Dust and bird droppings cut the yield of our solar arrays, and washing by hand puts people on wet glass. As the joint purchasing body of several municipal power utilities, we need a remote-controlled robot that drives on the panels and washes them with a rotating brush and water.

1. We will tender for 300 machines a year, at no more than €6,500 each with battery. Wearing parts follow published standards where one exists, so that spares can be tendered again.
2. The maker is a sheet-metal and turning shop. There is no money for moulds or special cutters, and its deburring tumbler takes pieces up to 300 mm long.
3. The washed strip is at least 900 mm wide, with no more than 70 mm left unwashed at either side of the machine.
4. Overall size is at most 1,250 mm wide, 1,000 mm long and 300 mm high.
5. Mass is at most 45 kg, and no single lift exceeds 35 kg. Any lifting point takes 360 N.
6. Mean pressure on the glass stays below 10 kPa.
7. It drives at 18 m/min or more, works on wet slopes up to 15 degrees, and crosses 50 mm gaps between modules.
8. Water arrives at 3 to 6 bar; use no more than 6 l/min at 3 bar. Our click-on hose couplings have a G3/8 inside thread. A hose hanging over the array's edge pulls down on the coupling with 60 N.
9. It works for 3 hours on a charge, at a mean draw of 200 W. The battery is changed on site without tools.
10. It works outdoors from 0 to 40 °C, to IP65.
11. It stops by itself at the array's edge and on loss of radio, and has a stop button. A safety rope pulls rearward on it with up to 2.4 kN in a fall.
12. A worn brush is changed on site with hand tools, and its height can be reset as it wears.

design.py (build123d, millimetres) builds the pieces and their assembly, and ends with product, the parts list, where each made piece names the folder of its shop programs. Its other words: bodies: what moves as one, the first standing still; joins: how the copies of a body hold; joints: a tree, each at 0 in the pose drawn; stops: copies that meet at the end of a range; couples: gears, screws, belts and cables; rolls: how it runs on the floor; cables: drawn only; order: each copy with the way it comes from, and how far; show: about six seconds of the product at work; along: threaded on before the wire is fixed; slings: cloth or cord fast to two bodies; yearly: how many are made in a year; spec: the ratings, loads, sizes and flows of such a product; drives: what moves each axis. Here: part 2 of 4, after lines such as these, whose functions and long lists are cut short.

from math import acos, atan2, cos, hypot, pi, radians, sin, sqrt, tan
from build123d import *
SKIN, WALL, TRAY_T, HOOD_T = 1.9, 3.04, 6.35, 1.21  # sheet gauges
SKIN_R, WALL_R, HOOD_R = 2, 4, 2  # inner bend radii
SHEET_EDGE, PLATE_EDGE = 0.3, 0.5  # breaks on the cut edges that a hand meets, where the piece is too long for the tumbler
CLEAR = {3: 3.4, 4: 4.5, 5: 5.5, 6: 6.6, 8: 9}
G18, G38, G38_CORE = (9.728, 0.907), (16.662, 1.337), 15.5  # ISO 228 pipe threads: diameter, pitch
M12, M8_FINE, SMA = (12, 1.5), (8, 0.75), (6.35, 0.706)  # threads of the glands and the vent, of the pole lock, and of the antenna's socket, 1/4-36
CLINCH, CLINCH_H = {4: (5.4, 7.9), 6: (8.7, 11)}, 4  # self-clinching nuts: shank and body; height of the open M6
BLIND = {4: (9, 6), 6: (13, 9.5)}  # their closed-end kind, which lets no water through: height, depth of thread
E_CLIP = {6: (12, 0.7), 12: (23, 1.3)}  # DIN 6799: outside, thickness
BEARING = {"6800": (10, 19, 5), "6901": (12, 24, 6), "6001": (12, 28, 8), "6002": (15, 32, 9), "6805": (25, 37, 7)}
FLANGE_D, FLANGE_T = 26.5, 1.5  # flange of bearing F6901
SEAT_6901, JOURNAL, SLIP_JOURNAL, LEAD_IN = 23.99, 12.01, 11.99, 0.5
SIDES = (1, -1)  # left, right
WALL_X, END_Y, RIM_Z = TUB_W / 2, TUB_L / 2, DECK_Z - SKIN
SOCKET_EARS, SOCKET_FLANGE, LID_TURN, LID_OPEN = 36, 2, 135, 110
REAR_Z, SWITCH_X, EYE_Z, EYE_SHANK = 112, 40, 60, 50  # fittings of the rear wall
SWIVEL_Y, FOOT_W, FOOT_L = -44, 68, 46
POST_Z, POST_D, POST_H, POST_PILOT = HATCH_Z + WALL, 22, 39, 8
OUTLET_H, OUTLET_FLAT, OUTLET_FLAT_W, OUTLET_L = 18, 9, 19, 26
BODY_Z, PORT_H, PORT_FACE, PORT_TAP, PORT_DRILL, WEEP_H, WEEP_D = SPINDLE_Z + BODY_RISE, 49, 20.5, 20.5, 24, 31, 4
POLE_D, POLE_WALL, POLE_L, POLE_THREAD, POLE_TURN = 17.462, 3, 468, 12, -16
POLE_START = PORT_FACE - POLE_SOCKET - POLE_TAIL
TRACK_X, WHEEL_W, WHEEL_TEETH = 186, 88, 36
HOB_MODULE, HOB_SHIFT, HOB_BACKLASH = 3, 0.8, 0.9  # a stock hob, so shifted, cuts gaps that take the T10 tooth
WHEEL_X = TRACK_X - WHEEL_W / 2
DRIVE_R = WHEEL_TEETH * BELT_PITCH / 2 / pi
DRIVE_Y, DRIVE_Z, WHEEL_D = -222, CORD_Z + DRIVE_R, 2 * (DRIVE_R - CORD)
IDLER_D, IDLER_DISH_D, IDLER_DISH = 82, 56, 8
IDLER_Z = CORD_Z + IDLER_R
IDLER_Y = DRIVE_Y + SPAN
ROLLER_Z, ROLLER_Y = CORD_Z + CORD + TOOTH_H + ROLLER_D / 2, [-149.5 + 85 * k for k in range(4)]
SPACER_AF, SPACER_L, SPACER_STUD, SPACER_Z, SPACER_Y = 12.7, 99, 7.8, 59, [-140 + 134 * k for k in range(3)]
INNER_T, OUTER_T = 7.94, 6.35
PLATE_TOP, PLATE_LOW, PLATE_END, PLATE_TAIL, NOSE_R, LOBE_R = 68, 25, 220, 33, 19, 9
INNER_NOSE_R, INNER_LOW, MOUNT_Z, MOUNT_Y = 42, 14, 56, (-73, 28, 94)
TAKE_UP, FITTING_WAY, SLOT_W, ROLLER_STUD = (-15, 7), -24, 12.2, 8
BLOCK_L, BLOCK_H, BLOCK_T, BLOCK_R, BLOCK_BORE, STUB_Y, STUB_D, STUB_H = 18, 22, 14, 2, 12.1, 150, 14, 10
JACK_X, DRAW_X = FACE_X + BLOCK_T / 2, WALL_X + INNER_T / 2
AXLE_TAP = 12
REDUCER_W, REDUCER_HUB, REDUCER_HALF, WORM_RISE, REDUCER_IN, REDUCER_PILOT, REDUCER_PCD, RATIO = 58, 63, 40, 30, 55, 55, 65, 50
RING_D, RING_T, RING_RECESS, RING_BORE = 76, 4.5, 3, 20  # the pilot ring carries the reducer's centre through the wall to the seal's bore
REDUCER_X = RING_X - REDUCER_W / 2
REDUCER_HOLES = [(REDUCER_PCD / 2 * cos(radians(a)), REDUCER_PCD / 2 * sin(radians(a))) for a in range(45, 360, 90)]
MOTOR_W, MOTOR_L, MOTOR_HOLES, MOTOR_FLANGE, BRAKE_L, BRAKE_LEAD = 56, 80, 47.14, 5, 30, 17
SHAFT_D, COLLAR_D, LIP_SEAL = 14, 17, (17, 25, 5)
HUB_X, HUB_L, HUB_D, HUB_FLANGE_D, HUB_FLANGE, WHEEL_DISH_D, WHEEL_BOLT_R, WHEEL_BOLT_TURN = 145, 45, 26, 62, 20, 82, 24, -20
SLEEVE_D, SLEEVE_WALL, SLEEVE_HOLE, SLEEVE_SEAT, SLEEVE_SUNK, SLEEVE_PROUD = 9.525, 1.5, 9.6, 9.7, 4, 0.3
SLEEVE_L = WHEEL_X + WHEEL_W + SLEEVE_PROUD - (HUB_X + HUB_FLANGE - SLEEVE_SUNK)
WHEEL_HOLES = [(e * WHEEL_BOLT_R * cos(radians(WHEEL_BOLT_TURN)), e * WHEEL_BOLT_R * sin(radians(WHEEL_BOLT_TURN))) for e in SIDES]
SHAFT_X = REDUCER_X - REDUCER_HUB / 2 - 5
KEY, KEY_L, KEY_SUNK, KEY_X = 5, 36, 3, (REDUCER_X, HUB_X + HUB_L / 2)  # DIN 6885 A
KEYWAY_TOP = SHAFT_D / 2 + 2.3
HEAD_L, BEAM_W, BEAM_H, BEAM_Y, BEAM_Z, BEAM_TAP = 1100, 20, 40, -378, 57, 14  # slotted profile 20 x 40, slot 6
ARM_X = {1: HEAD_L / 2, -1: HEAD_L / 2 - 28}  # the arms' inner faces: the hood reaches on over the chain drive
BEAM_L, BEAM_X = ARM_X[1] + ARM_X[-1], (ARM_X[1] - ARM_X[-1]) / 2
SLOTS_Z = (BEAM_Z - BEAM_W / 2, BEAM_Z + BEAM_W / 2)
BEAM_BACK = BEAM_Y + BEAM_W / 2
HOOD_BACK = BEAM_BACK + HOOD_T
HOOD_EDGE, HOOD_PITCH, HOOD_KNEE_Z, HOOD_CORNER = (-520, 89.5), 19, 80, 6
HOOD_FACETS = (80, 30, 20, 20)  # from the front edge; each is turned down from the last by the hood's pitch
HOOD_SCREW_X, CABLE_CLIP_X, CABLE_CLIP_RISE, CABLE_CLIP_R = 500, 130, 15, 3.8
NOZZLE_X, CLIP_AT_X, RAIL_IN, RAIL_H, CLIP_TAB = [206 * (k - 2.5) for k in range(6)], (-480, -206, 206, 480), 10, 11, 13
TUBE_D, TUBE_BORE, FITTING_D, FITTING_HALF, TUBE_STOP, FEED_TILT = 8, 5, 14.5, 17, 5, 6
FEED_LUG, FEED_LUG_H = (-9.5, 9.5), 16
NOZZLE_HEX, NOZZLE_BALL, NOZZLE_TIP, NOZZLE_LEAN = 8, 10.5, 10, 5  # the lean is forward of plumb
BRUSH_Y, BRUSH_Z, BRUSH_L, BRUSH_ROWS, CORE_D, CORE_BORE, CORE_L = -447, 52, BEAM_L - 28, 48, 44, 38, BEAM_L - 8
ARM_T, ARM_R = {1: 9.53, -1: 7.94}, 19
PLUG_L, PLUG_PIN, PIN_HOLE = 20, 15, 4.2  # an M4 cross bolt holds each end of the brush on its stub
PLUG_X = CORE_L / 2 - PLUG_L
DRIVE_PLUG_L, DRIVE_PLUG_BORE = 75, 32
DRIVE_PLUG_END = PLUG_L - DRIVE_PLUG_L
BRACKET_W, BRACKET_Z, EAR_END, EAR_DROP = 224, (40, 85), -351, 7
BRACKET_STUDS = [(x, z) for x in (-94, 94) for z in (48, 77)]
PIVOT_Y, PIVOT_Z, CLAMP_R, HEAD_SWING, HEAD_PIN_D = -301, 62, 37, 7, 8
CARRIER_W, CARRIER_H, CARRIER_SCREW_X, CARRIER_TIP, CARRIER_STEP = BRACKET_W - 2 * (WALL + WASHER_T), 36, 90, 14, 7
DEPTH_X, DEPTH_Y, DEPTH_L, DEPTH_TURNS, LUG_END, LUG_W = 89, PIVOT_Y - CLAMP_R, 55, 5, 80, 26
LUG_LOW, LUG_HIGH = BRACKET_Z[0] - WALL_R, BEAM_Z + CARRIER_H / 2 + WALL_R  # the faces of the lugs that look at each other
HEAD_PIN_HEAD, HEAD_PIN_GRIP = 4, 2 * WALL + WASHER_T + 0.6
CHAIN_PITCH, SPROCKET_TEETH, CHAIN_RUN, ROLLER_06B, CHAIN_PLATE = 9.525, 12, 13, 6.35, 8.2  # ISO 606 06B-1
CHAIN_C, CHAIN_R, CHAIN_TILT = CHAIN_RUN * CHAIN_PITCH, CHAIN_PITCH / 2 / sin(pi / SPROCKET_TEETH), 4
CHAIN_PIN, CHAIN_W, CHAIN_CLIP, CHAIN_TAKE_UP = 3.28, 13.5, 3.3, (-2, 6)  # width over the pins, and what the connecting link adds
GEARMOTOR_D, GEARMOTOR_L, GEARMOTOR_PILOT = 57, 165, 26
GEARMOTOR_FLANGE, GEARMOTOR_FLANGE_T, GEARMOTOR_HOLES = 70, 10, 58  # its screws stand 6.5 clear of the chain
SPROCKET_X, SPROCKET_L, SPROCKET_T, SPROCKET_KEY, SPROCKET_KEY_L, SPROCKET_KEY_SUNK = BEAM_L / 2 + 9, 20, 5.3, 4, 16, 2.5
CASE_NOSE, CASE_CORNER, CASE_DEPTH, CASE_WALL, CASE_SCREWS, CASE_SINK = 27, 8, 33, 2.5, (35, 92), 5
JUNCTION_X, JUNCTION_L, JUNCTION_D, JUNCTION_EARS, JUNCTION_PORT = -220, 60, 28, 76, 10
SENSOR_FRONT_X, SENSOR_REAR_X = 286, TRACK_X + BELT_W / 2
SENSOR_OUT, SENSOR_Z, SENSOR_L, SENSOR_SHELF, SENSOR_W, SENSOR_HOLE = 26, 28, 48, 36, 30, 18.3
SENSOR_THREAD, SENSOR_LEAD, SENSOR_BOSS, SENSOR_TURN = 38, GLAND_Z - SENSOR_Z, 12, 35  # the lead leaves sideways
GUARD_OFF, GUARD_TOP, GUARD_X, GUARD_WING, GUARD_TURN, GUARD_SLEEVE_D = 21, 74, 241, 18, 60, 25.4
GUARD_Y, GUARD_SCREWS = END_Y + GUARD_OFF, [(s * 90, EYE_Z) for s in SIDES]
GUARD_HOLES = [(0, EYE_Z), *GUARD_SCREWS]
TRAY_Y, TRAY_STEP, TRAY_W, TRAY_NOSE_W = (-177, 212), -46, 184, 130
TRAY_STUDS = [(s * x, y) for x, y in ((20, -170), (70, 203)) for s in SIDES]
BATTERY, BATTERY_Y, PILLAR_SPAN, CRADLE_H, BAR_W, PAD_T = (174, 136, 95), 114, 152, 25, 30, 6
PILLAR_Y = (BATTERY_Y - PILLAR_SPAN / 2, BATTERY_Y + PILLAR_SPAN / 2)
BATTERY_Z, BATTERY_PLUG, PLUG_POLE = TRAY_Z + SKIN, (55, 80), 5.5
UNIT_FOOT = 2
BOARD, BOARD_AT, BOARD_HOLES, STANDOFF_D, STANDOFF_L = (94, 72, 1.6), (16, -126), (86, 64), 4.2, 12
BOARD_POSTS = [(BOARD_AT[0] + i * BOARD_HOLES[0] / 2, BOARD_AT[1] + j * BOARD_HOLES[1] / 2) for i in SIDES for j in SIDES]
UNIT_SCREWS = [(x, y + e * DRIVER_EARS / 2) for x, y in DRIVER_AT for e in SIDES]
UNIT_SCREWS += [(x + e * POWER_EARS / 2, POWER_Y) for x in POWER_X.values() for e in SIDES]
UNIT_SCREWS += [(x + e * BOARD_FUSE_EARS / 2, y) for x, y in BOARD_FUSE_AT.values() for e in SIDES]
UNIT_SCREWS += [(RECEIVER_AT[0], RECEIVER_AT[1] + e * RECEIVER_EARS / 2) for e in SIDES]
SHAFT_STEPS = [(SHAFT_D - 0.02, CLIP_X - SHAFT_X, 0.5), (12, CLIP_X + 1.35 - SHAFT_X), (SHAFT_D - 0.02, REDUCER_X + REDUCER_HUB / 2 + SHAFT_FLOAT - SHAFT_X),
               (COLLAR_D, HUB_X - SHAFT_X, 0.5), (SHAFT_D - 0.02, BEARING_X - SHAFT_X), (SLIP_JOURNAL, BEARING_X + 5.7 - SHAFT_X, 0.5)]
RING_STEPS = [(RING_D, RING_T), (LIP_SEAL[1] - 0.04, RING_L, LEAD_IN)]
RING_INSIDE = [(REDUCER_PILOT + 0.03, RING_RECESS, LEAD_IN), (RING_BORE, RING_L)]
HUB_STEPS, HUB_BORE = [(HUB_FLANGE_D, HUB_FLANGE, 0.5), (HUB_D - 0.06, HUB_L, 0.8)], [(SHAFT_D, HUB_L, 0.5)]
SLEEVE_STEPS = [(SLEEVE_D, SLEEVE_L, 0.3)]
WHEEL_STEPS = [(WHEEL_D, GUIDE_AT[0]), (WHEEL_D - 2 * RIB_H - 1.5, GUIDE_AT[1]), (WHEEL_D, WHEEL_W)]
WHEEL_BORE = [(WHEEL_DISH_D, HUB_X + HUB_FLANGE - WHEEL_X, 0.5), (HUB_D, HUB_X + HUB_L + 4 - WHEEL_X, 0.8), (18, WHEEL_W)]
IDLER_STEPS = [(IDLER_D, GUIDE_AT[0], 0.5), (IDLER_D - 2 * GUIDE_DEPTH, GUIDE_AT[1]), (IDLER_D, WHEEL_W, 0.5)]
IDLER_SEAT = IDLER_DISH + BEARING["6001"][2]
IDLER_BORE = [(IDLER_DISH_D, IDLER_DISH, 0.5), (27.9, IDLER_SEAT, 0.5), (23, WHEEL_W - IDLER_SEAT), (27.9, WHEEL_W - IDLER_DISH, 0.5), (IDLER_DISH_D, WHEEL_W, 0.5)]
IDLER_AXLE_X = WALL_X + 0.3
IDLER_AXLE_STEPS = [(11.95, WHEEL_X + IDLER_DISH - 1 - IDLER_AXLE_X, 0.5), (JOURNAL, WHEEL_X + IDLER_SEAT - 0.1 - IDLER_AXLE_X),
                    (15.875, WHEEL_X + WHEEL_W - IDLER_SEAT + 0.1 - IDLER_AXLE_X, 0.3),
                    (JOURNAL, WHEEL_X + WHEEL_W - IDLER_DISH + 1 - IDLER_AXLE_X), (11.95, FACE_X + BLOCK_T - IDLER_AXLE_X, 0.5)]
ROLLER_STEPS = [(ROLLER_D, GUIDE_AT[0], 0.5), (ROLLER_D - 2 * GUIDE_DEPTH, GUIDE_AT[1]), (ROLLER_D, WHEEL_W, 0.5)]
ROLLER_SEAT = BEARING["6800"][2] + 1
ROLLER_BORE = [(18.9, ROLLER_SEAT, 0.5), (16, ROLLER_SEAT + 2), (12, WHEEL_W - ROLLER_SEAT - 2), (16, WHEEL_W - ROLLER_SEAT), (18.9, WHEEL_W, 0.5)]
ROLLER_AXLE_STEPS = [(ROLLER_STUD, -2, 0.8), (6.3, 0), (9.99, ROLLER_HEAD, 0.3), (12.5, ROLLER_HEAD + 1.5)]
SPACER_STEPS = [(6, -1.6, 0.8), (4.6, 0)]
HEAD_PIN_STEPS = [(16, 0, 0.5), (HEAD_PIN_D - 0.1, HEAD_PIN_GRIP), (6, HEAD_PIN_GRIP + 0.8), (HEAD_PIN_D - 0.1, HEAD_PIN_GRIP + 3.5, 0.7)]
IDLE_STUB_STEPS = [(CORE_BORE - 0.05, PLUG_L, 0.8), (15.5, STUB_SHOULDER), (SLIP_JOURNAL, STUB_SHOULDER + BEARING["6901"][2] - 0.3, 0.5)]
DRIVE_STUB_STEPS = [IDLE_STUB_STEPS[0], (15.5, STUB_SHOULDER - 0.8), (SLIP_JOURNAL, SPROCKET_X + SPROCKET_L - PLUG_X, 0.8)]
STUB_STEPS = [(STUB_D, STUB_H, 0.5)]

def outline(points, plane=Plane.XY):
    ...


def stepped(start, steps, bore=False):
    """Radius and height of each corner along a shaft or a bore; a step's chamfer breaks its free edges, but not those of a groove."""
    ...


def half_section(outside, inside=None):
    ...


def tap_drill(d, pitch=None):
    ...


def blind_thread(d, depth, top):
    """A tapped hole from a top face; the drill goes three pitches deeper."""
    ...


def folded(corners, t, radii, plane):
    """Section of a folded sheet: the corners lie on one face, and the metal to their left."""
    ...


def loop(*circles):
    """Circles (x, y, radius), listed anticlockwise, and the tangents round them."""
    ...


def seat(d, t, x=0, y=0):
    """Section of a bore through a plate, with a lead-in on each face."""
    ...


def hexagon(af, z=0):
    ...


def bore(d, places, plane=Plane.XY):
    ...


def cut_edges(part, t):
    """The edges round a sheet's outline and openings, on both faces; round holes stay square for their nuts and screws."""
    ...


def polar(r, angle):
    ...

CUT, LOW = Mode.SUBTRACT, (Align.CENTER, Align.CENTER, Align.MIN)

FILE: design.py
def make_inner_plate(chamfered=True):
    with BuildPart() as p:
        with BuildSketch() as s:
            Polygon((DRIVE_Y, DRIVE_Z - INNER_NOSE_R + 2), (ROLLER_Y[0] - 24, INNER_LOW), (STUB_Y - 14, INNER_LOW), (STUB_Y + 20, PLATE_TAIL), (PLATE_END, PLATE_TAIL),
                    (PLATE_END, PLATE_TOP), (DRIVE_Y, PLATE_TOP), align=None)
            fillet(s.vertices().group_by(Axis.X)[-1], 4)
            with Locations((DRIVE_Y, DRIVE_Z)):
                Circle(INNER_NOSE_R)
                with Locations(*REDUCER_HOLES):
                    Circle(CLEAR[6] / 2, mode=CUT)
            for d, places in ((ROLLER_STUD, [(y, ROLLER_Z) for y in ROLLER_Y]), (6, [(y, SPACER_Z) for y in SPACER_Y]), (CLEAR[6], [(y, MOUNT_Z) for y in MOUNT_Y])):
                with Locations(*places):
                    Circle(d / 2, mode=CUT)
            with Locations((IDLER_Y + (FITTING_WAY + TAKE_UP[1]) / 2, IDLER_Z)):
                SlotCenterToCenter(TAKE_UP[1] - FITTING_WAY, SLOT_W, mode=CUT)
        extrude(amount=INNER_T)
        if chamfered:
            chamfer([e for face in p.faces().filter_by(Plane.XY) for e in face.outer_wire().edges()], PLATE_EDGE)
        revolve(seat(LIP_SEAL[1], INNER_T, DRIVE_Y, DRIVE_Z), Axis((DRIVE_Y, DRIVE_Z, 0), (0, 0, 1)), mode=CUT)
        extrude(bore(CLEAR[4], [(IDLER_Z, INNER_T / 2)], Plane.YZ.offset(PLATE_END)), IDLER_Y - PLATE_END, mode=CUT)
    return p.part


def make_pilot_ring():
    """z = 0 lies on the reducer; the spigot passes through the wall into the inner plate's seal bore."""
    with BuildPart() as p:
        revolve(half_section(stepped(0, RING_STEPS), stepped(0, RING_INSIDE, True)), Axis.Z)
        extrude(bore(CLEAR[6], REDUCER_HOLES), RING_T, mode=CUT)
    return p.part


def keyway(width, length, plane):
    with BuildSketch(plane) as s:
        SlotOverall(length, width, rotation=90)
    return s.sketch


def make_drive_shaft():
    with BuildPart() as p:
        revolve(half_section(stepped(0, SHAFT_STEPS)), Axis.Z)
        revolve(blind_thread(5, AXLE_TAP, SHAFT_STEPS[-1][1]), Axis.Z, mode=CUT)
        for x in KEY_X:
            extrude(keyway(KEY, KEY_L, Plane.YZ.offset(SHAFT_D / 2 - KEY_SUNK).shift_origin((SHAFT_D / 2 - KEY_SUNK, 0, x - SHAFT_X))), KEY, mode=CUT)
    return p.part


def make_key(size, length):
    with BuildPart() as p:
        extrude(keyway(size, length, Plane.YZ), size)
    return p.part


def make_wheel_hub():
    with BuildPart() as p:
        revolve(half_section(stepped(0, HUB_STEPS), stepped(0, HUB_BORE, True)), Axis.Z)
        Box(KEYWAY_TOP, KEY, HUB_L, align=(Align.MIN, Align.CENTER, Align.MIN), mode=CUT)
        extrude(bore(6, WHEEL_HOLES), HUB_FLANGE, mode=CUT)
        extrude(bore(SLEEVE_SEAT, WHEEL_HOLES, Plane.XY.offset(HUB_FLANGE)), -SLEEVE_SUNK, mode=CUT)
    return p.part


def make_wheel_sleeve():
    with BuildPart() as p:
        revolve(half_section(stepped(0, SLEEVE_STEPS), stepped(0, [(SLEEVE_D - 2 * SLEEVE_WALL, SLEEVE_L)], True)), Axis.Z)
    return p.part


def wheel_gap():
    """One tooth gap of the drive wheel, as a 20 degree hob leaves it."""
    pitch = HOB_MODULE * WHEEL_TEETH / 2
    base, root = pitch * cos(radians(20)), pitch + HOB_MODULE * (HOB_SHIFT - 1.25)
    involute = lambda r: tan(acos(base / r)) - acos(base / r)
    half = lambda r: (HOB_MODULE * (pi / 2 - 2 * HOB_SHIFT * tan(radians(20))) + HOB_BACKLASH) / 2 / pitch - involute(pitch) + involute(r)
    at = lambda r, way: Vector(r * cos(half(r)), way * r * sin(half(r)))
    edges = [Edge.make_three_point_arc(at(root, -1), (root, 0), at(root, 1)), Edge.make_line(at(DRIVE_R, -1), at(DRIVE_R, 1))]
    return Face(Wire(edges + [Edge.make_three_point_arc(at(root, way), at(DRIVE_R - 2, way), at(DRIVE_R, way)) for way in SIDES]))


def make_drive_wheel():
    with BuildPart() as p:
        revolve(half_section(stepped(0, WHEEL_STEPS), stepped(0, WHEEL_BORE, True)), Axis.Z)
        with BuildSketch():
            with PolarLocations(0, WHEEL_TEETH):
                add(wheel_gap())
            with Locations(*WHEEL_HOLES):
                Circle(SLEEVE_HOLE / 2)
        extrude(amount=WHEEL_W, dir=(0, 0, 1), mode=CUT)
    return p.part


def make_idler():
    with BuildPart() as p:
        revolve(half_section(stepped(0, IDLER_STEPS), stepped(0, IDLER_BORE, True)), Axis.Z)
    return p.part


def make_idler_axle():
    with BuildPart() as p:
        revolve(half_section(stepped(0, IDLER_AXLE_STEPS)), Axis.Z)
        for d, x in ((4, DRAW_X), (5, JACK_X)):
            extrude(bore(d, [(0, x - IDLER_AXLE_X)], Plane.XZ), 10, both=True, mode=CUT)
    return p.part


def make_roller():
    with BuildPart() as p:
        revolve(half_section(stepped(0, ROLLER_STEPS), stepped(0, ROLLER_BORE, True)), Axis.Z)
    return p.part


def make_roller_axle():
    """A shoulder bolt, screwed into the inner plate; a spanner holds its head between the roller and the outer plate."""
    head = ROLLER_AXLE_STEPS[-1][1]
    with BuildPart() as p:
        revolve(half_section(stepped(-SPACER_STUD, ROLLER_AXLE_STEPS)), Axis.Z)
        extrude(hexagon(SPACER_AF, head), SPACER_L - head)
        revolve(blind_thread(6, AXLE_TAP, SPACER_L), Axis.Z, mode=CUT)
    return p.part


def make_spacer():
    with BuildPart() as p:
        extrude(hexagon(SPACER_AF), SPACER_L)
        revolve(half_section(stepped(-SPACER_STUD, SPACER_STEPS)), Axis.Z)
        revolve(blind_thread(6, AXLE_TAP, SPACER_L), Axis.Z, mode=CUT)
    return p.part


def make_tension_block():
    with BuildPart() as p:
        with BuildSketch():
            RectangleRounded(BLOCK_H, BLOCK_L, BLOCK_R)
            Circle(BLOCK_BORE / 2, mode=CUT)
        extrude(amount=BLOCK_T)
        extrude(bore(CLEAR[5], [(0, BLOCK_T / 2)], Plane.XZ), BLOCK_L, both=True, mode=CUT)
    return p.part


def make_tension_post():
    with BuildPart() as p:
        revolve(half_section(stepped(0, STUB_STEPS), stepped(0, [(CLEAR[6], STUB_H)], True)), Axis.Z)
    return p.part


# ---- Bought drives; the reducer's z is its output, its x points to the motor
WORM_PLANE = Plane.YZ.shift_origin((0, WORM_RISE, 0))


def make_reducer_case():
    with BuildPart() as p:
        with BuildSketch() as s:
            with Locations((0, -REDUCER_HALF)):
                Rectangle(2 * REDUCER_HALF, 97, align=(Align.CENTER, Align.MIN))
            fillet(s.vertices(), 8)
        extrude(amount=REDUCER_W / 2, both=True)
        Cylinder(REDUCER_PILOT / 2, REDUCER_HUB)
        with BuildSketch(WORM_PLANE.offset(REDUCER_HALF - 8)):
            RectangleRounded(MOTOR_W, MOTOR_W, 4)
        extrude(amount=REDUCER_IN - REDUCER_HALF + 8)
        Cylinder(22, 24, mode=CUT)
        Cylinder(12.55, REDUCER_HUB, mode=CUT)
        extrude(bore(18.1, [(0, 0)], WORM_PLANE.offset(-30.1)), 80.2, mode=CUT)
        extrude(bore(10, [(0, 0)], WORM_PLANE.offset(50)), 5, mode=CUT)
        extrude(bore(38.1, [(0, 0)], WORM_PLANE.offset(REDUCER_IN)), -2, mode=CUT)
        extrude(bore(4, [(i * MOTOR_HOLES / 2, j * MOTOR_HOLES / 2) for i in SIDES for j in SIDES], WORM_PLANE.offset(REDUCER_IN)), -8, mode=CUT)
        for s in SIDES:
            extrude(bore(6, REDUCER_HOLES, Plane.XY.offset(s * REDUCER_W / 2)), -s * 11, mode=CUT)
    return p.part


def make_reducer_wheel():
    with BuildPart() as p:
        Cylinder(20.6, 23.8)
        Cylinder(12.5, REDUCER_HUB)
        Cylinder(SHAFT_D / 2, REDUCER_HUB, mode=CUT)
        Box(KEYWAY_TOP, KEY, REDUCER_HUB, align=(Align.MIN, Align.CENTER, Align.CENTER), mode=CUT)
    return p.part


def flatted(plane):
    with BuildSketch(plane) as s:
        Circle(4)
        with Locations((0, 4.5)):
            Rectangle(8, 2, mode=CUT)
    return s.sketch


def make_reducer_worm():
    with BuildPart() as p:
        extrude(bore(18, [(0, 0)], WORM_PLANE.offset(-30)), 80)
        extrude(flatted(WORM_PLANE.offset(50)), -17, mode=CUT)
    return p.part


def make_motor_stator():
    with BuildPart() as p:
        with BuildSketch():
            RectangleRounded(MOTOR_W, MOTOR_W, 4)
            with GridLocations(MOTOR_HOLES, MOTOR_HOLES, 2, 2):
                Circle(CLEAR[4] / 2, mode=CUT)
        extrude(amount=MOTOR_FLANGE)
        Cylinder(MOTOR_W / 2, MOTOR_L, align=LOW)
        extrude(bore(38, [(0, 0)]), -1.6)
        revolve(half_section(stepped(-2, [(8.1, 11.9), (29, 66.1), (8.1, MOTOR_L)], True)), Axis.Z, mode=CUT)
    return p.part


def make_motor_brake():
    """Magnet, springs and cover on the motor's tail, with the glands of both leads."""
    with BuildPart() as p:
        Cylinder(MOTOR_W / 2, BRAKE_L, align=LOW)
        chamfer(p.edges().group_by(Axis.Z)[-1], 2)
        revolve(half_section(stepped(0, [(8.1, 5.9), (40.2, 9.1), (8.1, 13)], True)), Axis.Z, mode=CUT)
        for d, x in ((12, 0), (8, BRAKE_LEAD)):
            extrude(bore(d, [(x, 0)], Plane.XY.offset(BRAKE_L)), 5)
    return p.part


def make_motor_rotor():
    """With the brake's disc on its tail."""
    with BuildPart() as p:
        revolve(half_section(stepped(-3, [(8, 12), (28, 66), (8, MOTOR_L + 6), (40, MOTOR_L + 9), (8, MOTOR_L + 12)])), Axis.Z)
        extrude(flatted(Plane.XY.offset(-3)), -18)
    return p.part


def make_gearmotor_case():
    """Its face is z = 0, and its shaft points to +z."""
    with BuildPart() as p:
        revolve(half_section(stepped(-GEARMOTOR_L - 10, [(14, -GEARMOTOR_L, 1), (GEARMOTOR_D, -72, 1.5), (52, -62), (GEARMOTOR_D - 1, 0, 1),
                                                         (GEARMOTOR_PILOT, 3, 0.5)])), Axis.Z)
        with BuildSketch():
            RectangleRounded(GEARMOTOR_FLANGE, GEARMOTOR_FLANGE, 5)
            with GridLocations(GEARMOTOR_HOLES, GEARMOTOR_HOLES, 2, 2):
                Circle(5 / 2, mode=CUT)
        extrude(amount=-GEARMOTOR_FLANGE_T)
        revolve(half_section(stepped(-20.1, [(24.2, -9.9), (12.1, 3)], True)), Axis.Z, mode=CUT)
    return p.part


def make_gearmotor_shaft():
    """Its key is drawn as one with it."""
    middle = SPROCKET_X + SPROCKET_L / 2 - BEAM_L / 2
    with BuildPart() as p:
        revolve(half_section(stepped(-20, [(24, -10), (12, middle + SPROCKET_L / 2, 0.5)])), Axis.Z)
        extrude(keyway(SPROCKET_KEY, SPROCKET_KEY_L, Plane.YZ.offset(6 - SPROCKET_KEY_SUNK).shift_origin((6 - SPROCKET_KEY_SUNK, 0, middle))), SPROCKET_KEY)
    return p.part


def make_sprocket():
    with BuildPart() as p:
        with BuildSketch(Plane.XY.offset(SPROCKET_L - SPROCKET_T)):
            Circle(20)
            with PolarLocations(CHAIN_R, SPROCKET_TEETH):
                Circle(ROLLER_06B / 2 + 0.03, mode=CUT)
                Polygon((-1.4, -2.8), (3, -5), (3, 5), (-1.4, 2.8), align=None, mode=CUT)
        extrude(amount=SPROCKET_T)
        Cylinder(12.5, SPROCKET_L, align=LOW)
        Cylinder(6, SPROCKET_L, align=LOW, mode=CUT)
        Box(7.8, SPROCKET_KEY, SPROCKET_L, align=(Align.MIN, Align.CENTER, Align.MIN), mode=CUT)
        extrude(bore(4, [(0, SPROCKET_L / 2)], Plane.YZ), 13, mode=CUT)
    return p.part


def make_chain():
    wrap = [polar(CHAIN_R, 360 / SPROCKET_TEETH * k) for k in range(SPROCKET_TEETH // 2 + 1)]
    pins = [(x, -y) for x, y in wrap] + [(x, CHAIN_C + y) for x, y in wrap] + [(e * CHAIN_R, k * CHAIN_PITCH) for e in SIDES for k in range(1, CHAIN_RUN)]
    with BuildPart() as p:
        for s in SIDES:  # inner and outer link plates as one
            with BuildSketch(Plane.XY.offset(s * 2.86)):
                add(loop((0, 0, CHAIN_R + 2.8), (0, CHAIN_C, CHAIN_R + 2.8)))
                add(loop((0, 0, CHAIN_R - 3.2), (0, CHAIN_C, CHAIN_R - 3.2)), mode=CUT)
                with Locations(*pins):
                    Circle(CHAIN_PLATE / 2)
            extrude(amount=2.6, dir=(0, 0, s))
        extrude(bore(ROLLER_06B, pins), 3, both=True)
        extrude(bore(CHAIN_PIN, pins), CHAIN_W / 2, both=True)
        with BuildSketch(Plane.XY.offset(3)):  # the connecting link's clip
            with Locations((CHAIN_R, CHAIN_C / 2)):
                SlotCenterToCenter(CHAIN_PITCH, 5, 90)
        extrude(amount=CHAIN_W / 2 + CHAIN_CLIP - 3)
    return p.part


# ---- Head
def make_lug(corners):
    """Folded inward from an ear, for a depth screw."""
    with BuildPart() as p:
        extrude(folded(corners, WALL, [WALL_R], Plane.XZ.offset(-DEPTH_Y)), LUG_W / 2, both=True)
        fillet(p.edges().filter_by(Axis.Z).group_by(Axis.X)[0], 4)
        mirror(about=Plane.YZ)
    return p.part


def make_head_bracket():
    w, back, (low, top) = BRACKET_W / 2, -END_Y, BRACKET_Z
    lugs = make_lug([(LUG_END, LUG_LOW - WALL), (w, LUG_LOW - WALL), (w, low + 1)])
    with BuildPart() as p:
        extrude(folded([(w, EAR_END), (w, back), (-w, back), (-w, EAR_END)], WALL, [WALL_R] * 2, Plane.XY.offset(low)), top - low, dir=(0, 0, 1))
        with BuildSketch(Plane.YZ) as ear:
            Polygon((back, low), (back, top), (PIVOT_Y, top), (EAR_END, top - EAR_DROP), (EAR_END, low), align=None)
            fillet(ear.vertices().group_by(Axis.X)[0].sort_by(Axis.Y)[-1], 6)
            with Locations((PIVOT_Y, PIVOT_Z)):
                Circle(HEAD_PIN_D / 2 + 0.05, mode=CUT)
            SlotArc(Edge.make_circle(CLAMP_R, Plane((PIVOT_Y, PIVOT_Z, 0)), 180 - HEAD_SWING + 0.4, 180 + HEAD_SWING - 0.4), 6.5, mode=CUT)
        extrude(amount=w, both=True, mode=Mode.INTERSECT)
        add(lugs)
        extrude(bore(CLEAR[6], BRACKET_STUDS, Plane.XZ.offset(END_Y)), WALL, mode=CUT)
    return p.part


def make_head_carrier():
    """The ears' lower edges step up, to swing clear of the bracket's lugs."""
    w, end, low, top, step = CARRIER_W / 2, PIVOT_Y + CARRIER_TIP, BEAM_Z - CARRIER_H / 2, BEAM_Z + CARRIER_H / 2, EAR_END - CARRIER_STEP
    lugs = make_lug([(w, top - 1), (w, LUG_HIGH + WALL), (LUG_END, LUG_HIGH + WALL)])
    with BuildPart() as p:
        extrude(folded([(-w, end), (-w, HOOD_BACK), (w, HOOD_BACK), (w, end)], WALL, [WALL_R] * 2, Plane.XY.offset(low)), CARRIER_H, dir=(0, 0, 1))
        with BuildSketch(Plane.YZ) as ear:
            Polygon((HOOD_BACK, low), (step, low), (step + 3, low + CARRIER_STEP), (end, PIVOT_Z - CARRIER_TIP), (end, top), (HOOD_BACK, top), align=None)
            fillet(ear.vertices().group_by(Axis.X)[-1], 10)
            with Locations((PIVOT_Y, PIVOT_Z)):
                Circle(HEAD_PIN_D / 2 + 0.05, mode=CUT)
            with Locations((PIVOT_Y - CLAMP_R, PIVOT_Z)):
                Circle(CLINCH[6][0] / 2, mode=CUT)
        extrude(amount=w, both=True, mode=Mode.INTERSECT)
        add(lugs)
        extrude(bore(CLINCH[6][0], [(s * DEPTH_X, DEPTH_Y) for s in SIDES], Plane.XY.offset(LUG_HIGH)), WALL, mode=CUT)
        extrude(bore(CLEAR[5], [(s * CARRIER_SCREW_X, z) for s in SIDES for z in SLOTS_Z], Plane.XZ.offset(-HOOD_BACK)), -WALL, mode=CUT)
    return p.part


def make_head_pin():
    with BuildPart() as p:
        revolve(half_section(stepped(-HEAD_PIN_HEAD, HEAD_PIN_STEPS)), Axis.Z)
    return p.part


def beam_section():
    """Outline and inner void of the slotted profile, x across and y up."""
    slot = [(-3.1, 0), (-3.1, 1.8), (-5.5, 1.8), (-5.5, 3.4), (-2.6, 6.3), (2.6, 6.3), (5.5, 3.4), (5.5, 1.8), (3.1, 1.8), (3.1, 0)]
    w, h = BEAM_W / 2, BEAM_H / 2
    half = [(u, d - h) for u, d in slot] + [(w - 1, -h), (w, 1 - h)] + [(w - d, c + u) for c in (-w, w) for u, d in slot] + [(w, h - 1), (w - 1, h)]
    void = [(2.6, -6.3), (6, -2.9), (8.2, -2.9), (8.2, 2.9), (6, 2.9), (2.6, 6.3)]
    return [half + [(-x, -y) for x, y in half], void + [(-x, -y) for x, y in void]]


def make_beam():
    outside, void = beam_section()
    ports = [(0, e * BEAM_W / 2) for e in SIDES]
    with BuildPart() as p:
        with BuildSketch():
            Polygon(*outside, align=None)
            Polygon(*void, align=None, mode=CUT)
            with Locations(*ports):
                Circle(tap_drill(5) / 2, mode=CUT)
        extrude(amount=BEAM_L / 2, both=True)
        for s in SIDES:
            extrude(bore(5, ports, Plane.XY.offset(s * BEAM_L / 2)), -s * BEAM_TAP, mode=CUT)
    return p.part


def make_slot_nut():
    """z = 0 is the beam's face; the sprung ball bears on the slot's floor and keeps the nut where it is put."""
    half = [(2.9, -0.5), (2.9, -1.8), (4.8, -1.8), (4.8, -3.6), (2.9, -5.6)]
    with BuildPart() as p:
        extrude(outline(half + [(-u, v) for u, v in half[::-1]], Plane.YZ.offset(-5)), 13, dir=(1, 0, 0))
        with Locations((5.5, 0, -4.8)):
            Sphere(1.5)
        Cylinder(5 / 2, 20, mode=CUT)
    return p.part


RAIL = Pos(0, *HOOD_EDGE) * Rot(HOOD_PITCH, 0, 0) * Pos(0, RAIL_IN, 0)  # on the hood, under the spray rail
BEAM_SCREWS = {"hood": [(s * HOOD_SCREW_X, z) for s in SIDES for z in SLOTS_Z], "clip": [(s * CABLE_CLIP_X, SLOTS_Z[1]) for s in SIDES],
               "carrier": [(s * CARRIER_SCREW_X, z) for s in SIDES for z in SLOTS_Z],
               "sensor": [(s * SENSOR_FRONT_X, z) for s in SIDES for z in SLOTS_Z], "junction": [(JUNCTION_X + e * JUNCTION_EARS / 2, SLOTS_Z[1]) for e in SIDES]}
SLOT_NUTS = sorted(sum(BEAM_SCREWS.values(), []))
RAIL_SCREWS = [(x, CLIP_TAB) for x in CLIP_AT_X] + [FEED_LUG]

def make_hood(brushed=True):
    """Bent on the brake in flat facets, whose edges run its whole length."""
    folds = [Vector(HOOD_EDGE)]
    for k, width in enumerate(HOOD_FACETS):
        folds.append(folds[-1] + Vector(polar(width, (1 - k) * HOOD_PITCH)))
    corners = [(HOOD_BACK, BEAM_Z - BEAM_H / 2), (HOOD_BACK, HOOD_KNEE_Z), *[(fold.X, fold.Y) for fold in folds[::-1]]]
    middle, way = (folds[-2] + folds[-1]) / 2, folds[-1] - folds[-2]
    with BuildPart() as p:
        extrude(folded(corners, HOOD_T, [HOOD_R] * (len(corners) - 2), Plane.YZ), HEAD_L / 2, both=True)
        fillet([e for e in p.edges() if e.length < 2 * HOOD_T and e.center().Y < HOOD_EDGE[0] + 1], HOOD_CORNER)
        notch = Plane((-ARM_X[-1] + 0.5, middle.X, middle.Y), x_dir=(1, 0, 0), z_dir=(0, -way.Y, way.X))
        with Locations(notch):  # room for the drive arm and the chain case
            Box(40, 80, 120, align=(Align.MAX, Align.MIN, Align.CENTER), mode=CUT)
        extrude(bore(CLEAR[5], SLOT_NUTS, Plane.XZ.offset(-HOOD_BACK)), 2, both=True, mode=CUT)
        extrude(bore(10, [(x, 0) for x in NOZZLE_X], Plane(RAIL)), 2, both=True, mode=CUT)
        extrude(bore(CLEAR[3], RAIL_SCREWS, Plane(RAIL)), 2, both=True, mode=CUT)
        if brushed:
            chamfer(cut_edges(p.part, HOOD_T), SHEET_EDGE)
    return p.part


def make_end_arm():
    """The brush's axis is the origin."""
    back, middle = BEAM_BACK - BRUSH_Y, BEAM_Z - BRUSH_Z
    with BuildPart() as p:
        with BuildSketch() as s:
            Polygon((0, 2 - ARM_R), (back, middle - BEAM_H / 2), (back, middle + BEAM_H / 2), (0, ARM_R - 2), align=None)
            fillet(s.vertices().group_by(Axis.X)[-1], 4)
            Circle(ARM_R)
            with Locations(*[(BEAM_Y - BRUSH_Y, z - BRUSH_Z) for z in SLOTS_Z]):
                Circle(CLEAR[5] / 2, mode=CUT)
        extrude(amount=ARM_T[1])
        revolve(seat(SEAT_6901, ARM_T[1]), Axis.Z, mode=CUT)
    return p.part


def case_outline(inset=0):
    """Round the brush's sprocket and the gearmotor's screws, with y along the chain."""
    half, (near, far) = GEARMOTOR_HOLES / 2, CHAIN_TAKE_UP
    corners = [(half, near - half), (half, far + half), (-half, far + half), (-half, near - half)]
    return loop((0, 0, CASE_NOSE - inset), *[(x, CHAIN_C + y, CASE_CORNER - inset) for x, y in corners])


def make_drive_arm():
    """The brush's axis is the origin; the motor slides in slots to tension the chain."""
    motor, travel = polar(CHAIN_C + sum(CHAIN_TAKE_UP) / 2, CHAIN_TILT), CHAIN_TAKE_UP[1] - CHAIN_TAKE_UP[0]
    with BuildPart() as p:
        with BuildSketch():
            add(case_outline(), rotation=CHAIN_TILT - 90)
            with Locations(*[(BEAM_Y - BRUSH_Y, z - BRUSH_Z) for z in SLOTS_Z]):
                Circle(CLEAR[5] / 2, mode=CUT)
            with Locations(*[polar(r, CHAIN_TILT) for r in CASE_SCREWS]):
                Circle(4 / 2, mode=CUT)
            with Locations(Pos(*motor) * Rot(0, 0, CHAIN_TILT)):
                SlotCenterToCenter(travel, GEARMOTOR_PILOT + 0.3, mode=CUT)
                with GridLocations(GEARMOTOR_HOLES, GEARMOTOR_HOLES, 2, 2):
                    SlotCenterToCenter(travel, CLEAR[5] + 0.1, mode=CUT)
        extrude(amount=ARM_T[-1], dir=(0, 0, 1))
        revolve(seat(SEAT_6901, ARM_T[-1]), Axis.Z, mode=CUT)
    return p.part


def make_chain_case():
    places = [(0, y) for y in CASE_SCREWS]
    with BuildPart() as p:
        extrude(case_outline(), CASE_DEPTH, dir=(0, 0, 1))
        fillet(p.edges().group_by(Axis.Z)[-1], 3)
        extrude(case_outline(CASE_WALL), CASE_DEPTH - CASE_WALL, dir=(0, 0, 1), mode=CUT)
        extrude(bore(12, places), CASE_DEPTH - 1)
        extrude(bore(CLEAR[4], places), CASE_DEPTH, mode=CUT)
        extrude(bore(8, places, Plane.XY.offset(CASE_DEPTH)), -CASE_SINK, mode=CUT)
        extrude(bore(4, [(CHAIN_C - GEARMOTOR_HOLES / 2, 8)], Plane.YZ.offset(-CHAIN_R)), -GEARMOTOR_HOLES, mode=CUT)  # drains
        extrude(bore(4, [(0, 8)], Plane.YZ), -2 * CASE_NOSE, mode=CUT)
    return p.part


def make_brush_core():
    with BuildPart() as p:
        Cylinder(CORE_D / 2, CORE_L)
        Cylinder(CORE_BORE / 2, CORE_L, mode=CUT)
        extrude(bore(PIN_HOLE, [(0, s * (PLUG_X + PLUG_PIN)) for s in SIDES], Plane.YZ), CORE_D, both=True, mode=CUT)
    return p.part


def make_brush_bristles():
    """Each row of tufts is one blade."""
    step = 360 / BRUSH_ROWS
    with BuildPart() as p:
        with BuildSketch():
            Polygon(*[polar(r, step * (k + f)) for k in range(BRUSH_ROWS) for r, f in ((CORE_D / 2 + 3, -0.5), (BRUSH_Z, -0.3), (BRUSH_Z, 0.3))], align=None)
            Circle(CORE_D / 2, mode=CUT)
        extrude(amount=BRUSH_L / 2, both=True)
    return p.part


def make_idle_stub():
    with BuildPart() as p:
        revolve(half_section(stepped(0, IDLE_STUB_STEPS)), Axis.Z)
        revolve(blind_thread(5, AXLE_TAP, IDLE_STUB_STEPS[-1][1]), Axis.Z, mode=CUT)
        extrude(bore(PIN_HOLE, [(0, PLUG_PIN)], Plane.YZ), CORE_D, both=True, mode=CUT)
    return p.part


def make_drive_stub():
    floor = 6 - SPROCKET_KEY_SUNK
    with BuildPart() as p:
        revolve(half_section(stepped(DRIVE_PLUG_END, DRIVE_STUB_STEPS)), Axis.Z)
        extrude(bore(DRIVE_PLUG_BORE, [(0, 0)]), DRIVE_PLUG_END, mode=CUT)
        extrude(bore(PIN_HOLE, [(0, PLUG_PIN)], Plane.YZ), CORE_D, both=True, mode=CUT)
        extrude(keyway(SPROCKET_KEY, SPROCKET_KEY_L, Plane.YZ.offset(floor).shift_origin((floor, 0, SPROCKET_X + SPROCKET_L / 2 - PLUG_X))), SPROCKET_KEY, mode=CUT)
    return p.part


def make_sensor_bracket():
    """Its back lies on y = 0."""
    with BuildPart() as p:
        extrude(folded([(0, SLOTS_Z[1] + 8), (0, SENSOR_SHELF), (SENSOR_OUT + 15, SENSOR_SHELF)], SKIN, [SKIN_R], Plane.YZ), SENSOR_W / 2, both=True)
        fillet(p.edges().filter_by(Axis.Z).group_by(Axis.Y)[-1] + p.edges().filter_by(Axis.Y).group_by(Axis.Z)[-1], 5)
        extrude(bore(CLEAR[5], [(0, z) for z in SLOTS_Z], Plane.XZ), -SKIN, mode=CUT)
        extrude(bore(SENSOR_HOLE, [(0, SENSOR_OUT)], Plane.XY.offset(SENSOR_SHELF)), SKIN, mode=CUT)
    return p.part


def make_sensor_bar(brushed=True):
    """An angle across the robot's whole rear. Its shelf holds a sensor behind each track, and its upright ends in wings that turn forward round them."""
    wing = Vector(GUARD_X, GUARD_Y) + Vector(polar(GUARD_WING, -GUARD_TURN))
    back, wing_foot = GUARD_Y + WALL, SENSOR_SHELF + 2 * WALL + WALL_R
    with BuildPart() as p:
        upright = [(-wing.X, wing.Y), (-GUARD_X, GUARD_Y), (GUARD_X, GUARD_Y), (wing.X, wing.Y)]
        extrude(folded(upright, WALL, [WALL_R] * 2, Plane.XY.offset(wing_foot)), GUARD_TOP - wing_foot, dir=(0, 0, 1))
        fillet([e for e in p.edges().filter_by(Plane.XY) if e.center().Y < wing.Y + WALL], 5)
        extrude(folded([(END_Y + 0.5, SENSOR_SHELF), (back, SENSOR_SHELF), (back, GUARD_TOP)], WALL, [WALL_R], Plane.YZ), GUARD_X - 5, both=True)
        with BuildSketch(Plane.XY.offset(SENSOR_SHELF)):
            add(loop((SENSOR_REAR_X, END_Y, SENSOR_W / 2), (TRACK_X, END_Y + 8, 7)))
            mirror(about=Plane.YZ)
        extrude(amount=WALL, dir=(0, 0, 1))
        extrude(bore(SENSOR_HOLE, [(s * SENSOR_REAR_X, END_Y) for s in SIDES], Plane.XY.offset(SENSOR_SHELF)), WALL, mode=CUT)
        extrude(bore(CLEAR[8], GUARD_HOLES, Plane.XZ.offset(-GUARD_Y)), -WALL, mode=CUT)
        if brushed:
            chamfer(cut_edges(p.part, WALL), SHEET_EDGE)
    return p.part


def make_guard_sleeve():
    return make_ring(CLEAR[8], GUARD_SLEEVE_D, GUARD_OFF)


def make_edge_sensor():
    """Looks down; its lead leaves toward +x."""
    with BuildPart() as p:
        revolve(half_section(stepped(0, [(16.5, 3, 0.5), (18, SENSOR_THREAD, 0.5), (16, SENSOR_L, 1)])), Axis.Z)
        extrude(bore(7, [(0, SENSOR_LEAD)], Plane.YZ), SENSOR_BOSS)
    return p.part


# ---- Water fittings, bought
SOCKET = [(TUBE_BORE, TUBE_STOP), (TUBE_D, FITTING_HALF - 5), (10, FITTING_HALF)]
MOUTHS = {"tee": (Rot(0, 90, 0), Rot(0, -90, 0)), "elbow": (Rot(0, -90, 0),), "feed": (Rot(0, 90, 0), Rot(0, -90, 0), Rot(FEED_TILT - 90, 0, 0))}


def make_fitting(kind):
    """Push-in fitting for 8 mm tube; tee and elbow stand on a G1/8 stud, and the feed tee on a screw lug."""
    with BuildPart() as p:
        if kind != "feed":
            extrude(hexagon(14), 3.5)
            revolve(half_section(stepped(-8, [(G18[0], 0, 0.6), (11, RAIL_H)])), Axis.Z)
        else:
            extrude(bore(7, [FEED_LUG]), FEED_LUG_H)
            extrude(bore(CLEAR[3], [FEED_LUG]), FEED_LUG_H, mode=CUT)
        with Locations((0, 0, RAIL_H)):
            Sphere(6.3)
        planes = [Plane(Pos(0, 0, RAIL_H) * way) for way in MOUTHS[kind]]
        for plane in planes:
            revolve(plane * half_section(stepped(0, [(12, 7), (FITTING_D, FITTING_HALF, 0.8)])), Axis(plane.origin, plane.z_dir))
        for plane in planes:
            revolve(plane * half_section(stepped(-1, SOCKET, True)), Axis(plane.origin, plane.z_dir), mode=CUT)
        if kind != "feed":
            extrude(bore(4.6, [(0, 0)], Plane.XY.offset(-8)), 8 + RAIL_H, mode=CUT)
    return p.part


def make_outlet():
    with BuildPart() as p:
        extrude(hexagon(16), OUTLET_L - 10)
        revolve(half_section(stepped(-6, [(G18[0], 0, 0.6), (FITTING_D, OUTLET_L, 0.8)])), Axis.Z)
        revolve(half_section(stepped(-6, [(d, z + OUTLET_L - FITTING_HALF) for d, z in SOCKET], True)), Axis.Z, mode=CUT)
    return p.part


def make_collet():
    with BuildPart() as p:
        revolve(half_section(stepped(-5, [(10, 0.8), (FITTING_D - 0.5, 3.5, 0.6)]), stepped(-5, [(TUBE_D, 3.5)], True)), Axis.Z)
    return p.part


def make_tube(length):
    with BuildPart() as p:
        Cylinder(TUBE_D / 2, length - 2 * TUBE_STOP)
        Cylinder(TUBE_BORE / 2, length, mode=CUT)
    return p.part


JET = Pos(0, 0, -NOZZLE_BALL) * Rot(-HOOD_PITCH - NOZZLE_LEAN, 0, 0)


def make_nozzle():
    """Screws on along z. Its tip is aimed in a ball seat, with the slit along the brush, and locked by the collar; drawn as set."""
    jet = Plane(JET)
    with BuildPart() as p:
        extrude(hexagon(12, -NOZZLE_HEX), NOZZLE_HEX)
        revolve(half_section(stepped(-NOZZLE_BALL - 2.5, [(11.5, -NOZZLE_HEX, 0.6)])), Axis.Z)
        revolve(jet * half_section(stepped(-NOZZLE_TIP, [(8, 0, 1)])), Axis(jet.origin, jet.z_dir))
        revolve(half_section(stepped(-NOZZLE_BALL, [(5, -NOZZLE_HEX), (G18[0], 0)], True)), Axis.Z, mode=CUT)
        revolve(jet * half_section(stepped(-NOZZLE_TIP, [(1.5, 4 - NOZZLE_TIP), (4, 1.2)], True)), Axis(jet.origin, jet.z_dir), mode=CUT)
        extrude(JET * outline([(-1, -NOZZLE_TIP - 0.1), (1, -NOZZLE_TIP - 0.1), (0, 2.5 - NOZZLE_TIP)], Plane.YZ), 6, both=True, mode=CUT)
    return p.part


def make_tube_clip():
    with BuildPart() as p:
        with BuildSketch(Plane.YZ):
            Polygon((2, 0), (CLIP_TAB + 4, 0), (CLIP_TAB + 4, 2.4), (5.2, 2.4), (5.2, RAIL_H), (2, RAIL_H), align=None)
            with Locations((0, RAIL_H)):
                Circle(5.4)
                Circle(TUBE_D / 2, mode=CUT)
        extrude(amount=5, both=True)
        extrude(bore(CLEAR[3], [(0, CLIP_TAB)]), 3, mode=CUT)
    return p.part


def make_cable_clip():
    """Its back lies on z = 0."""
    with BuildPart() as p:
        with BuildSketch(Plane.YZ):
            Polygon((6, 0), (6, SKIN), (-CABLE_CLIP_RISE, SKIN), (-CABLE_CLIP_RISE, 0), align=None)
            with Locations((-CABLE_CLIP_RISE, CABLE_CLIP_R)):
                Circle(CABLE_CLIP_R)
                Circle(2.05, mode=CUT)
        extrude(amount=6, both=True)
        extrude(bore(CLEAR[5], [(0, 0)]), SKIN, mode=CUT)
    return p.part


# ---- Tray and battery
def make_tray(chamfered=True):
    with BuildPart() as p:
        with BuildSketch() as s:
            half = [(TRAY_NOSE_W / 2, TRAY_Y[0]), (TRAY_NOSE_W / 2, TRAY_STEP), (TRAY_W / 2, TRAY_STEP), (TRAY_W / 2, TRAY_Y[1])]
            Polygon(*half, *[(-x, y) for x, y in half[::-1]], align=None)
            fillet(s.vertices(), 4)
        extrude(amount=TRAY_T)
        if chamfered:
            chamfer([e for face in p.faces().filter_by(Plane.XY) for e in face.outer_wire().edges()], PLATE_EDGE)
        for d, places in ((5.5, TRAY_STUDS), (4, UNIT_SCREWS), (STANDOFF_D, BOARD_POSTS), (6, [(0, y) for y in PILLAR_Y])):
            extrude(bore(d, places), TRAY_T, mode=CUT)
    return p.part


def make_battery_cradle():
    w = BATTERY[0] / 2 + 2 + SKIN
    with BuildPart() as p:
        extrude(folded([(-w, CRADLE_H), (-w, 0), (w, 0), (w, CRADLE_H)], SKIN, [SKIN_R] * 2, Plane.XZ), BATTERY[1] / 2, both=True)
        fillet(p.edges().filter_by(Axis.X).group_by(Axis.Z)[-1], 5)
        with BuildSketch():
            RectangleRounded(BAR_W, PILLAR_SPAN + 18, 5)
        extrude(amount=SKIN)
        extrude(bore(CLEAR[6], [(0, e * PILLAR_SPAN / 2) for e in SIDES]), SKIN, mode=CUT)
    return p.part


def make_battery_bar():
    with BuildPart() as p:
        with BuildSketch():
            RectangleRounded(BAR_W, PILLAR_SPAN + 20, 5)
            with GridLocations(0, PILLAR_SPAN, 1, 2):
                Circle(CLEAR[6] / 2, mode=CUT)
        extrude(amount=WALL)
    return p.part


def make_battery_pad():
    with BuildPart() as p:
        Box(BAR_W - 4, BATTERY[1] - 16, PAD_T, align=LOW)
    return p.part


def make_battery():
    with BuildPart() as p:
        Box(*BATTERY, align=LOW)
        fillet(p.edges(), 3)
        with Locations(Plane.XZ.offset(BATTERY[1] / 2)):
            with Locations(BATTERY_PLUG):
                Box(22, 12, 16, mode=CUT)  # XT90 socket
        with Locations(*[(s * 55, 0, BATTERY[2]) for s in SIDES]):
            Box(22, 70, 20, mode=CUT)  # finger grips
    return p.part


def make_battery_plug():
    with BuildPart() as p:
        with Locations((0, 0, -8)):
            Box(22.04, 12, 24, align=LOW)
        with GridLocations(2 * PLUG_POLE, 0, 2, 1):
            Cylinder(5.2 / 2, 40, mode=CUT)
    return p.part


def make_board():
    with BuildPart() as p:
        with BuildSketch():
            Rectangle(*BOARD[:2])
            with GridLocations(*BOARD_HOLES, 2, 2):
                Circle(3.2 / 2, mode=CUT)
        extrude(amount=BOARD[2])
    return p.part


def make_unit(size, ears, terminals=(), fins=0):
    """A bought electrical unit: a case on a foot with two screw ears along y, and terminal posts on top."""
    with BuildPart() as p:
        Box(*size, align=LOW)
        fillet(p.edges().filter_by(Axis.Z), 2)
        with BuildSketch():
            RectangleRounded(size[0], ears + 10, 3)
            with GridLocations(0, ears, 1, 2):
                Circle(CLEAR[4] / 2, mode=CUT)
        extrude(amount=UNIT_FOOT)
        if fins:
            with Locations((0, 0, size[2])):
                with GridLocations(size[0] / (fins + 1), 0, fins, 1):
                    Box(3, size[1] - 26, 16, mode=CUT)
        if terminals:
            extrude(bore(7, terminals, Plane.XY.offset(size[2])), 4)
    return p.part


DRIVER_POSTS = {"motor": (0, 22), "signal": (-16, -22), "plus": (4, -22), "minus": (16, -22)}
POWER_POSTS = {"fuse": [(0, -11), (0, 11)], "contactor": [(7, -10), (7, 10), (-8, 0)], "block": [(x, y) for x in (-8, 8) for y in (-11, 0, 11)]}


def make_junction_box():
    """Its back lies on z = 0."""
    with BuildPart() as p:
        Box(JUNCTION_L, BEAM_H - 4, JUNCTION_D, align=LOW)
        fillet(p.edges().filter_by(Axis.Z), 4)
        with BuildSketch():
            with Locations((0, BEAM_Z - SLOTS_Z[1])):
                RectangleRounded(JUNCTION_EARS + 12, 14, 4)
                with GridLocations(JUNCTION_EARS, 0, 2, 1):
                    Circle(CLEAR[5] / 2, mode=CUT)
        extrude(amount=SKIN)
        extrude(bore(15, [(7, JUNCTION_PORT)], Plane.YZ), JUNCTION_L / 2 + 12, both=True)
        extrude(bore(11, [(e * 14, 0) for e in SIDES], Plane.XY.offset(JUNCTION_D)), 8)
    return p.part


def make_round_unit(start, steps, hole=0, af=0, af_h=0):
    """A bought round fitting that bears on a panel at z = 0."""
    with BuildPart() as p:
        revolve(half_section(stepped(start, steps)), Axis.Z)
        if af:
            extrude(hexagon(af), af_h)
        if hole:
            Cylinder(hole / 2, 200, mode=CUT)
    return p.part


def make_head_socket():
    """Screwed on from outside through its flange; its sprung lid stands open beside the plug."""
    knuckle = Rot(0, 0, LID_TURN) * Pos(15, 0, 3)
    with BuildPart() as p:
        revolve(half_section(stepped(-16, [(16, -11), (19.8, 0, 0.5), (19, 9, 0.5)])), Axis.Z)
        extrude(loop((SOCKET_EARS / 2, 0, 5), (0, 0, 13), (-SOCKET_EARS / 2, 0, 5), (0, 0, 13)), SOCKET_FLANGE, dir=(0, 0, 1))
        with Locations(knuckle * Pos(-1, 0, -0.5)):
            Box(5, 9, 5)
        with Locations(knuckle * Rot(0, LID_OPEN, 0)):
            with Locations((-3, 0, 0)):
                Box(6, 7, 2)
            with Locations((-15, 0, 0)):
                Cylinder(11, 3)
        extrude(bore(CLEAR[4], [(e * SOCKET_EARS / 2, 0) for e in SIDES]), SOCKET_FLANGE, mode=CUT)
        extrude(bore(15, [(0, 0)], Plane.XY.offset(9)), -6, mode=CUT)
    return p.part


def make_head_plug():
    with BuildPart() as p:
        revolve(half_section(stepped(3, [(22, 12, 0.6), (19, 15), (21, 19, 0.6), (17, 22)])), Axis.Z)
        with BuildSketch(Plane.XY.offset(3)):
            Circle(19 / 2)
            Circle(14.9 / 2, mode=CUT)
        extrude(amount=6, mode=CUT)
    return p.part


def make_plug_boot():
    with BuildPart() as p:
        revolve(half_section([(9.5, 0), (9.5, 10), (8, 12), (5.5, 28)]), Axis.Z)
    return p.part


def make_antenna():
    """Screws on along z; its whip stands along y."""
    with BuildPart() as p:
        revolve(half_section(stepped(0, [(9.5, 24, 1)])), Axis.Z)
        whip = Plane((0, 0, 18), z_dir=(0, 1, 0))
        revolve(whip * half_section([(4.3, 0), (4.3, 22), (3.4, 72), (2.2, 74)]), Axis(whip.origin, whip.z_dir))
        Cylinder(SMA[0] / 2, 5, align=LOW, mode=CUT)
    return p.part


def make_rope_eye():
    with BuildPart() as p:
        revolve(half_section(stepped(-EYE_SHANK, [(8, 0, 0.7), (20, 6, 1)])), Axis.Z)
        with Locations((0, 0, 18)):
            Torus(14, 4, rotation=(90, 0, 0))
    return p.part


# ---- Standard parts
BUTTON = {3: (5.7, 1.65, 2), 4: (7.6, 2.2, 2.5), 5: (9.5, 2.75, 3), 6: (10.5, 3.3, 4), 8: (14, 4.4, 5)}  # ISO 7380: head, height, key
CAP = {4: (7, 4, 3), 6: (10, 6, 5)}  # ISO 4762


def shank(d, length):
    return [(0.39 * d, -length), (d / 2, 0.11 * d - length), (d / 2, 0)]


def make_screw(d, length, heads=BUTTON):
    across, high, key = heads[d]
    crown = [(0.15, 1), (0.4, 0.9), (0.75, 0.68), (1, 0.42)] if heads is BUTTON else [(0.9, 1), (1, 0.9)]
    with BuildPart() as p:
        revolve(half_section(shank(d, length) + [(across / 2, 0)] + [(r * across / 2, h * high) for h, r in crown]), Axis.Z)
        extrude(hexagon(key, high), -0.55 * high, mode=CUT)
    return p.part


def make_hex_bolt(d, length, af, high):
    with BuildPart() as p:
        revolve(half_section(shank(d, length)), Axis.Z)
        extrude(hexagon(af), high)
    return p.part


def make_set_screw(d, length):
    with BuildPart() as p:
        revolve(half_section(shank(d, length)), Axis.Z)
        extrude(hexagon(d / 2), -2.3, mode=CUT)
    return p.part


def make_nut(d, af, high, collar=0):
    with BuildPart() as p:
        extrude(hexagon(af), high)
        if collar:
            Cylinder(0.46 * af, high + collar, align=LOW)
        Cylinder(d / 2, 40, mode=CUT)
    return p.part


def make_ring(inside, outside, high):
    with BuildPart() as p:
        Cylinder(outside / 2, high, align=LOW)
        Cylinder(inside / 2, high, align=LOW, mode=CUT)
    return p.part


def make_clinch_nut(d):
    neck, across = CLINCH[d]
    return make_round_unit(-0.9, [(neck, 0), (across, CLINCH_H)], hole=d)


def make_blind_nut(d):
    (neck, across), (high, deep) = CLINCH[d], BLIND[d]
    with BuildPart() as p:
        revolve(half_section(stepped(-0.9, [(neck, 0), (across, high, 0.8)])), Axis.Z)
        extrude(bore(d, [(0, 0)], Plane.XY.offset(deep)), -high, mode=CUT)
    return p.part


def make_stud(d, length):
    with BuildPart() as p:
        revolve(half_section([(d / 2, 0), (d / 2, length - 0.11 * d), (0.39 * d, length)]), Axis.Z)
    return p.part


def make_e_clip(groove):
    across, thick = E_CLIP[groove]
    with BuildPart() as p:
        with BuildSketch():
            Circle(across / 2)
            Circle(groove / 2, mode=CUT)
            Rectangle(across, 0.85 * groove, align=(Align.MIN, Align.CENTER), mode=CUT)
        extrude(amount=thick)
    return p.part


def make_bearing(name, outer, flanged=False):
    """One ring of a sealed ball bearing; the outer one carries the seals, and the balls that run in the inner one's groove."""
    inside, outside, wide = BEARING[name]
    split, groove = (inside + f * (outside - inside) for f in (0.32, 0.24))
    raceway = lambda gap, end: [(split + gap, wide / 3 + gap / 2), (groove + gap, 2 * wide / 3 - gap / 2), (split + gap, end)]
    with BuildPart() as p:
        if outer:
            rim = [(outside, wide - FLANGE_T, 0.3), (FLANGE_D, wide)] if flanged else [(outside, wide, 0.3)]
            race = outside - 0.32 * (outside - inside)
            revolve(half_section(stepped(0, rim), stepped(0, [(race, 0.3), *raceway(0.1, wide - 0.3), (race, wide)], True)), Axis.Z)
        else:
            revolve(half_section(stepped(0, raceway(0, wide)), stepped(0, [(inside, wide, 0.3)], True)), Axis.Z)
    return p.part


def make_lip_seal():
    inside, outside, wide = LIP_SEAL
    case, lip, back = outside / 2 - 1.2, inside / 2, wide - 1.5
    with BuildPart() as p:
        revolve(half_section(stepped(0, [(outside, wide, 0.4)]), [(case, 0), (case, back), (lip + 1.4, back), (lip + 1.2, 1), (lip, 2), (lip + 0.5, wide)]), Axis.Z)
    return p.part


# ---- Places
UP, DOWN, AHEAD, ASTERN = Rot(0, 0, 0), Rot(180, 0, 0), Rot(90, 0, 0), Rot(-90, 0, 0)
SIDEWAYS = Plane.YZ.location


def out(s, x, y, z, way=1):
    """On side s, with z pointing outboard (way = -1: inboard)."""
    return Pos(s * x, y, z) * Rot(0, 90 * s * way, 0)


def plate(s, x, t, y=0, z=0):
    return Pos(x if s > 0 else -x - t, y, z) * SIDEWAYS


def on_axle(s, x, way=1):
    """On a drive axle, with x, and so the keys, toward the rear."""
    return Pos(s * x, DRIVE_Y, DRIVE_Z) * Rot(0, 90 * s * way, 0) * Rot(0, 0, 90)


def on_chain(x, along=0):
    """x from the brush's middle toward its drive end, with y along the chain."""
    return Pos(BEAM_X - x, BRUSH_Y, BRUSH_Z) * Rot(CHAIN_TILT, 0, 0) * Rot(0, -90, 0) * Pos(0, along, 0)


def front(x, z, off=0, way=AHEAD):
    return Pos(x, -END_Y - off, z) * way


def rear(x, z, off=0, way=ASTERN):
    return Pos(x, END_Y + off, z) * way


def on_beam(x, z, off=0):
    return Pos(x, BEAM_BACK + off, z) * ASTERN


SWIVEL = Pos(0, SWIVEL_Y, BODY_Z) * Rot(0, 0, POLE_TURN)
POLE = SWIVEL * Pos(POLE_START, 0, PORT_H) * Rot(0, 90, 0)
OUTLET = Pos(0, SWIVEL_Y - OUTLET_FLAT, POST_Z + OUTLET_H) * AHEAD
MOTORS = [Pos(s * REDUCER_X, DRIVE_Y + REDUCER_IN, DRIVE_Z + WORM_RISE) * Rot(0, 90, 0) * Rot(-90, 0, 0) * Rot(0, 0, 180) for s in SIDES]
TEES, ELBOWS = [RAIL * Pos(x, 0, 0) for x in NOZZLE_X[1:-1]], [RAIL * Pos(s * NOZZLE_X[-1], 0, 0) * Rot(0, 0, 90 - 90 * s) for s in SIDES]
SENSORS = [(s * x, y, t) for x, y, t in ((SENSOR_FRONT_X, HOOD_BACK + SENSOR_OUT, SKIN), (SENSOR_REAR_X, END_Y, WALL)) for s in SIDES]
SENSOR_PLACES = [Pos(x, y, SENSOR_Z) * Rot(0, 0, turn) for (x, y, _), turn in zip(SENSORS, (180 + SENSOR_TURN, SENSOR_TURN, 180 + SENSOR_TURN, -SENSOR_TURN))]
ROLLERS = [(s, y) for s in SIDES for y in ROLLER_Y]
ROLLER_BEARINGS = [out(s, WHEEL_X + x, y, ROLLER_Z) for s, y in ROLLERS for x in (ROLLER_SEAT - BEARING["6800"][2], WHEEL_W - ROLLER_SEAT)]
IDLER_BEARINGS = [out(s, WHEEL_X + x, IDLER_Y, IDLER_Z) for s in SIDES for x in (IDLER_DISH - 0.1, WHEEL_W - IDLER_SEAT + 0.1)]
